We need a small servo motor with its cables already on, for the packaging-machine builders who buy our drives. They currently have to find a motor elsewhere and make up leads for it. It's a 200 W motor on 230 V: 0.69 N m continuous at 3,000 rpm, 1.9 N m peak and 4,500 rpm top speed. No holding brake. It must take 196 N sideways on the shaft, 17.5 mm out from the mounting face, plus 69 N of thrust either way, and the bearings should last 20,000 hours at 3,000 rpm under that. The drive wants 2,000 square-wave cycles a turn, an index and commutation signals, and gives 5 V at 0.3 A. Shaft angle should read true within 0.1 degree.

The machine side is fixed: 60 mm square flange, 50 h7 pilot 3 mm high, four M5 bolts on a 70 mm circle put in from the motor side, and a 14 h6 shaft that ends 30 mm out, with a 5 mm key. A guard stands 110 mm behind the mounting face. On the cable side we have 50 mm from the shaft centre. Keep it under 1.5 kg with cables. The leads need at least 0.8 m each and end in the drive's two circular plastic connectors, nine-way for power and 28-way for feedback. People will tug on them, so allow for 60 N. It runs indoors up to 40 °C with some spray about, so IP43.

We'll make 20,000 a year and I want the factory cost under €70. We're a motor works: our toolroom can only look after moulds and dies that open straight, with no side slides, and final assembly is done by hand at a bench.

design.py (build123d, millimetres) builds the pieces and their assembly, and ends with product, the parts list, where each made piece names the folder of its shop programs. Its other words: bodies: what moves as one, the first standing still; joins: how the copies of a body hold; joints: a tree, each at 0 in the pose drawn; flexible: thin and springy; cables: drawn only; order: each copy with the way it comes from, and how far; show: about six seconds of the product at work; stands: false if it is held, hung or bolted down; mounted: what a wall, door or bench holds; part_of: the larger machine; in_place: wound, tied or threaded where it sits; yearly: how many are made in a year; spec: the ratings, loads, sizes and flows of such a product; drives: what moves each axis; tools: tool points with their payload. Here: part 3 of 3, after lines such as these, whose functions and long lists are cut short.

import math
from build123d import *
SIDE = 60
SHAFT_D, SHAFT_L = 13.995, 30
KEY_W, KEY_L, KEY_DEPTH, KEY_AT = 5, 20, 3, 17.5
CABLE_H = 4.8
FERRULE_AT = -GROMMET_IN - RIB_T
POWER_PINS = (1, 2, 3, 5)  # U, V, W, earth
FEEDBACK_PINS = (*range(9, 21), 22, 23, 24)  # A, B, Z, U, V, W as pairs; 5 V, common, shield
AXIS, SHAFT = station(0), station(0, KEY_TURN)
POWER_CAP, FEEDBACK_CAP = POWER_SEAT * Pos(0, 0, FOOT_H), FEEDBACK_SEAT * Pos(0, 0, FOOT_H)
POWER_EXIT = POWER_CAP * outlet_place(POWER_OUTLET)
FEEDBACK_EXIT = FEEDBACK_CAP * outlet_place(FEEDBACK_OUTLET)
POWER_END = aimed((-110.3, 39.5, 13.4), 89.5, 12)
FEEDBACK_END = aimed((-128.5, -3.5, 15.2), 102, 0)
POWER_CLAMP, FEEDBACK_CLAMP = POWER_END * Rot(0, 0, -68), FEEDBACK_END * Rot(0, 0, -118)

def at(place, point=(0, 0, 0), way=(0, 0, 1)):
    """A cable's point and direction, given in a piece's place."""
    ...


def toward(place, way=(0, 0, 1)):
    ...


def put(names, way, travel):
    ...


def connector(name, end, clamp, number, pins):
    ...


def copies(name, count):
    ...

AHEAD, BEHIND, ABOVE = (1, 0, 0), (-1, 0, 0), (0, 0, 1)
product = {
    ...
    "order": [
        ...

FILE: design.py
        put("@hub", BEHIND, 12), put("Hub set screw-1", toward(SHAFT, (0, 1, 0)), 7), put("Hub screw-1", BEHIND, 13),
        {"group": "board", "steps": [{"put": ["Encoder board-1"]}, put("Photo sensor-1", AHEAD, 3), put("Encoder socket-1", BEHIND, 3),
                                     put(copies("Line driver", 2), BEHIND, 3)]},
        # The commutation angle is trimmed against the back EMF, then the base's screws are tightened through the board's notches
        put("@board", BEHIND, 8), put(copies("Board screw", 4), BEHIND, 12),
        # The feedback cable comes last. It slides through the cover's hole, which gives the slack to reach its lug and plug while the cap is off.
        # Each cable's grommet, ferrule and gasket are threaded on before its cores are joined
        put("Lug-2", BEHIND, 10), put("@lug screw 2", BEHIND, 15), put("Encoder plug-1", ABOVE, 20),
        put("Cover seal-1", BEHIND, 16), put("Cover-1", BEHIND, 30), put(copies("Cover screw", 4), BEHIND, 40),
        *(step for n, (name, cap) in enumerate((("Power", POWER_CAP), ("Feedback", FEEDBACK_CAP))) for step in (
            put(f"{name} gasket-1", toward(cap), 10), put([f"{name} grommet-1", f"{name} ferrule-1"], toward(cap), 15),
            put(f"{name} cap-1", toward(cap), 15), put(copies("Cap screw", 4)[2 * n:2 * n + 2], toward(cap), 20))),
        put("Key-1", toward(SHAFT, (0, 1, 0)), 5), put("Label-1", (0, -1, 0), 3), put("Rating plate-1", BEHIND, 3),
        *connector("Power", POWER_END, POWER_CLAMP, 1, len(POWER_PINS)), *connector("Feedback", FEEDBACK_END, FEEDBACK_CLAMP, 2, len(FEEDBACK_PINS)),
        {"put": ["Coil tie-1", "Lead tie-1", "White tie-1"], "in_place": "tied"},
    ],
    "show": [{"move": {"shaft": 90}, "seconds": 0.7}, {"move": {"shaft": 180}, "seconds": 0.7}, {"move": {"shaft": 1260}, "seconds": 2.2},
             {"move": {"shaft": 0}, "seconds": 2.4}],
    # At work it hangs on four M5 bolts through the flange, with the ties cut off
    "stands": False, "mounted": ["Housing-1"], "part_of": "machine axis",
    "spec": {
        "grams": 1150,
        "volts": 230, "watts": 217, "ip": 43,
        "mates": [["Housing-1", "PCD 70"]],
        "loads": [{"on": "Shaft-1", "newtons": 196, "way": [0, 0, -1], "at": [KEY_AT, 0, SIDE / 2]},
                  {"on": "Shaft-1", "newtons": 69, "way": [-1, 0, 0], "at": [SHAFT_L, 0, SIDE / 2]}, {"joint": "shaft", "newton_metres": 1.9},
                  *({"on": f"{name} ferrule-1", "newtons": 60, "way": toward(place), "at": at(place, (0, CABLE_H, FERRULE_AT))[1]}  # the pull on each cable
                    for name, place in (("Power", POWER_EXIT), ("Feedback", FEEDBACK_EXIT)))],
    },
}
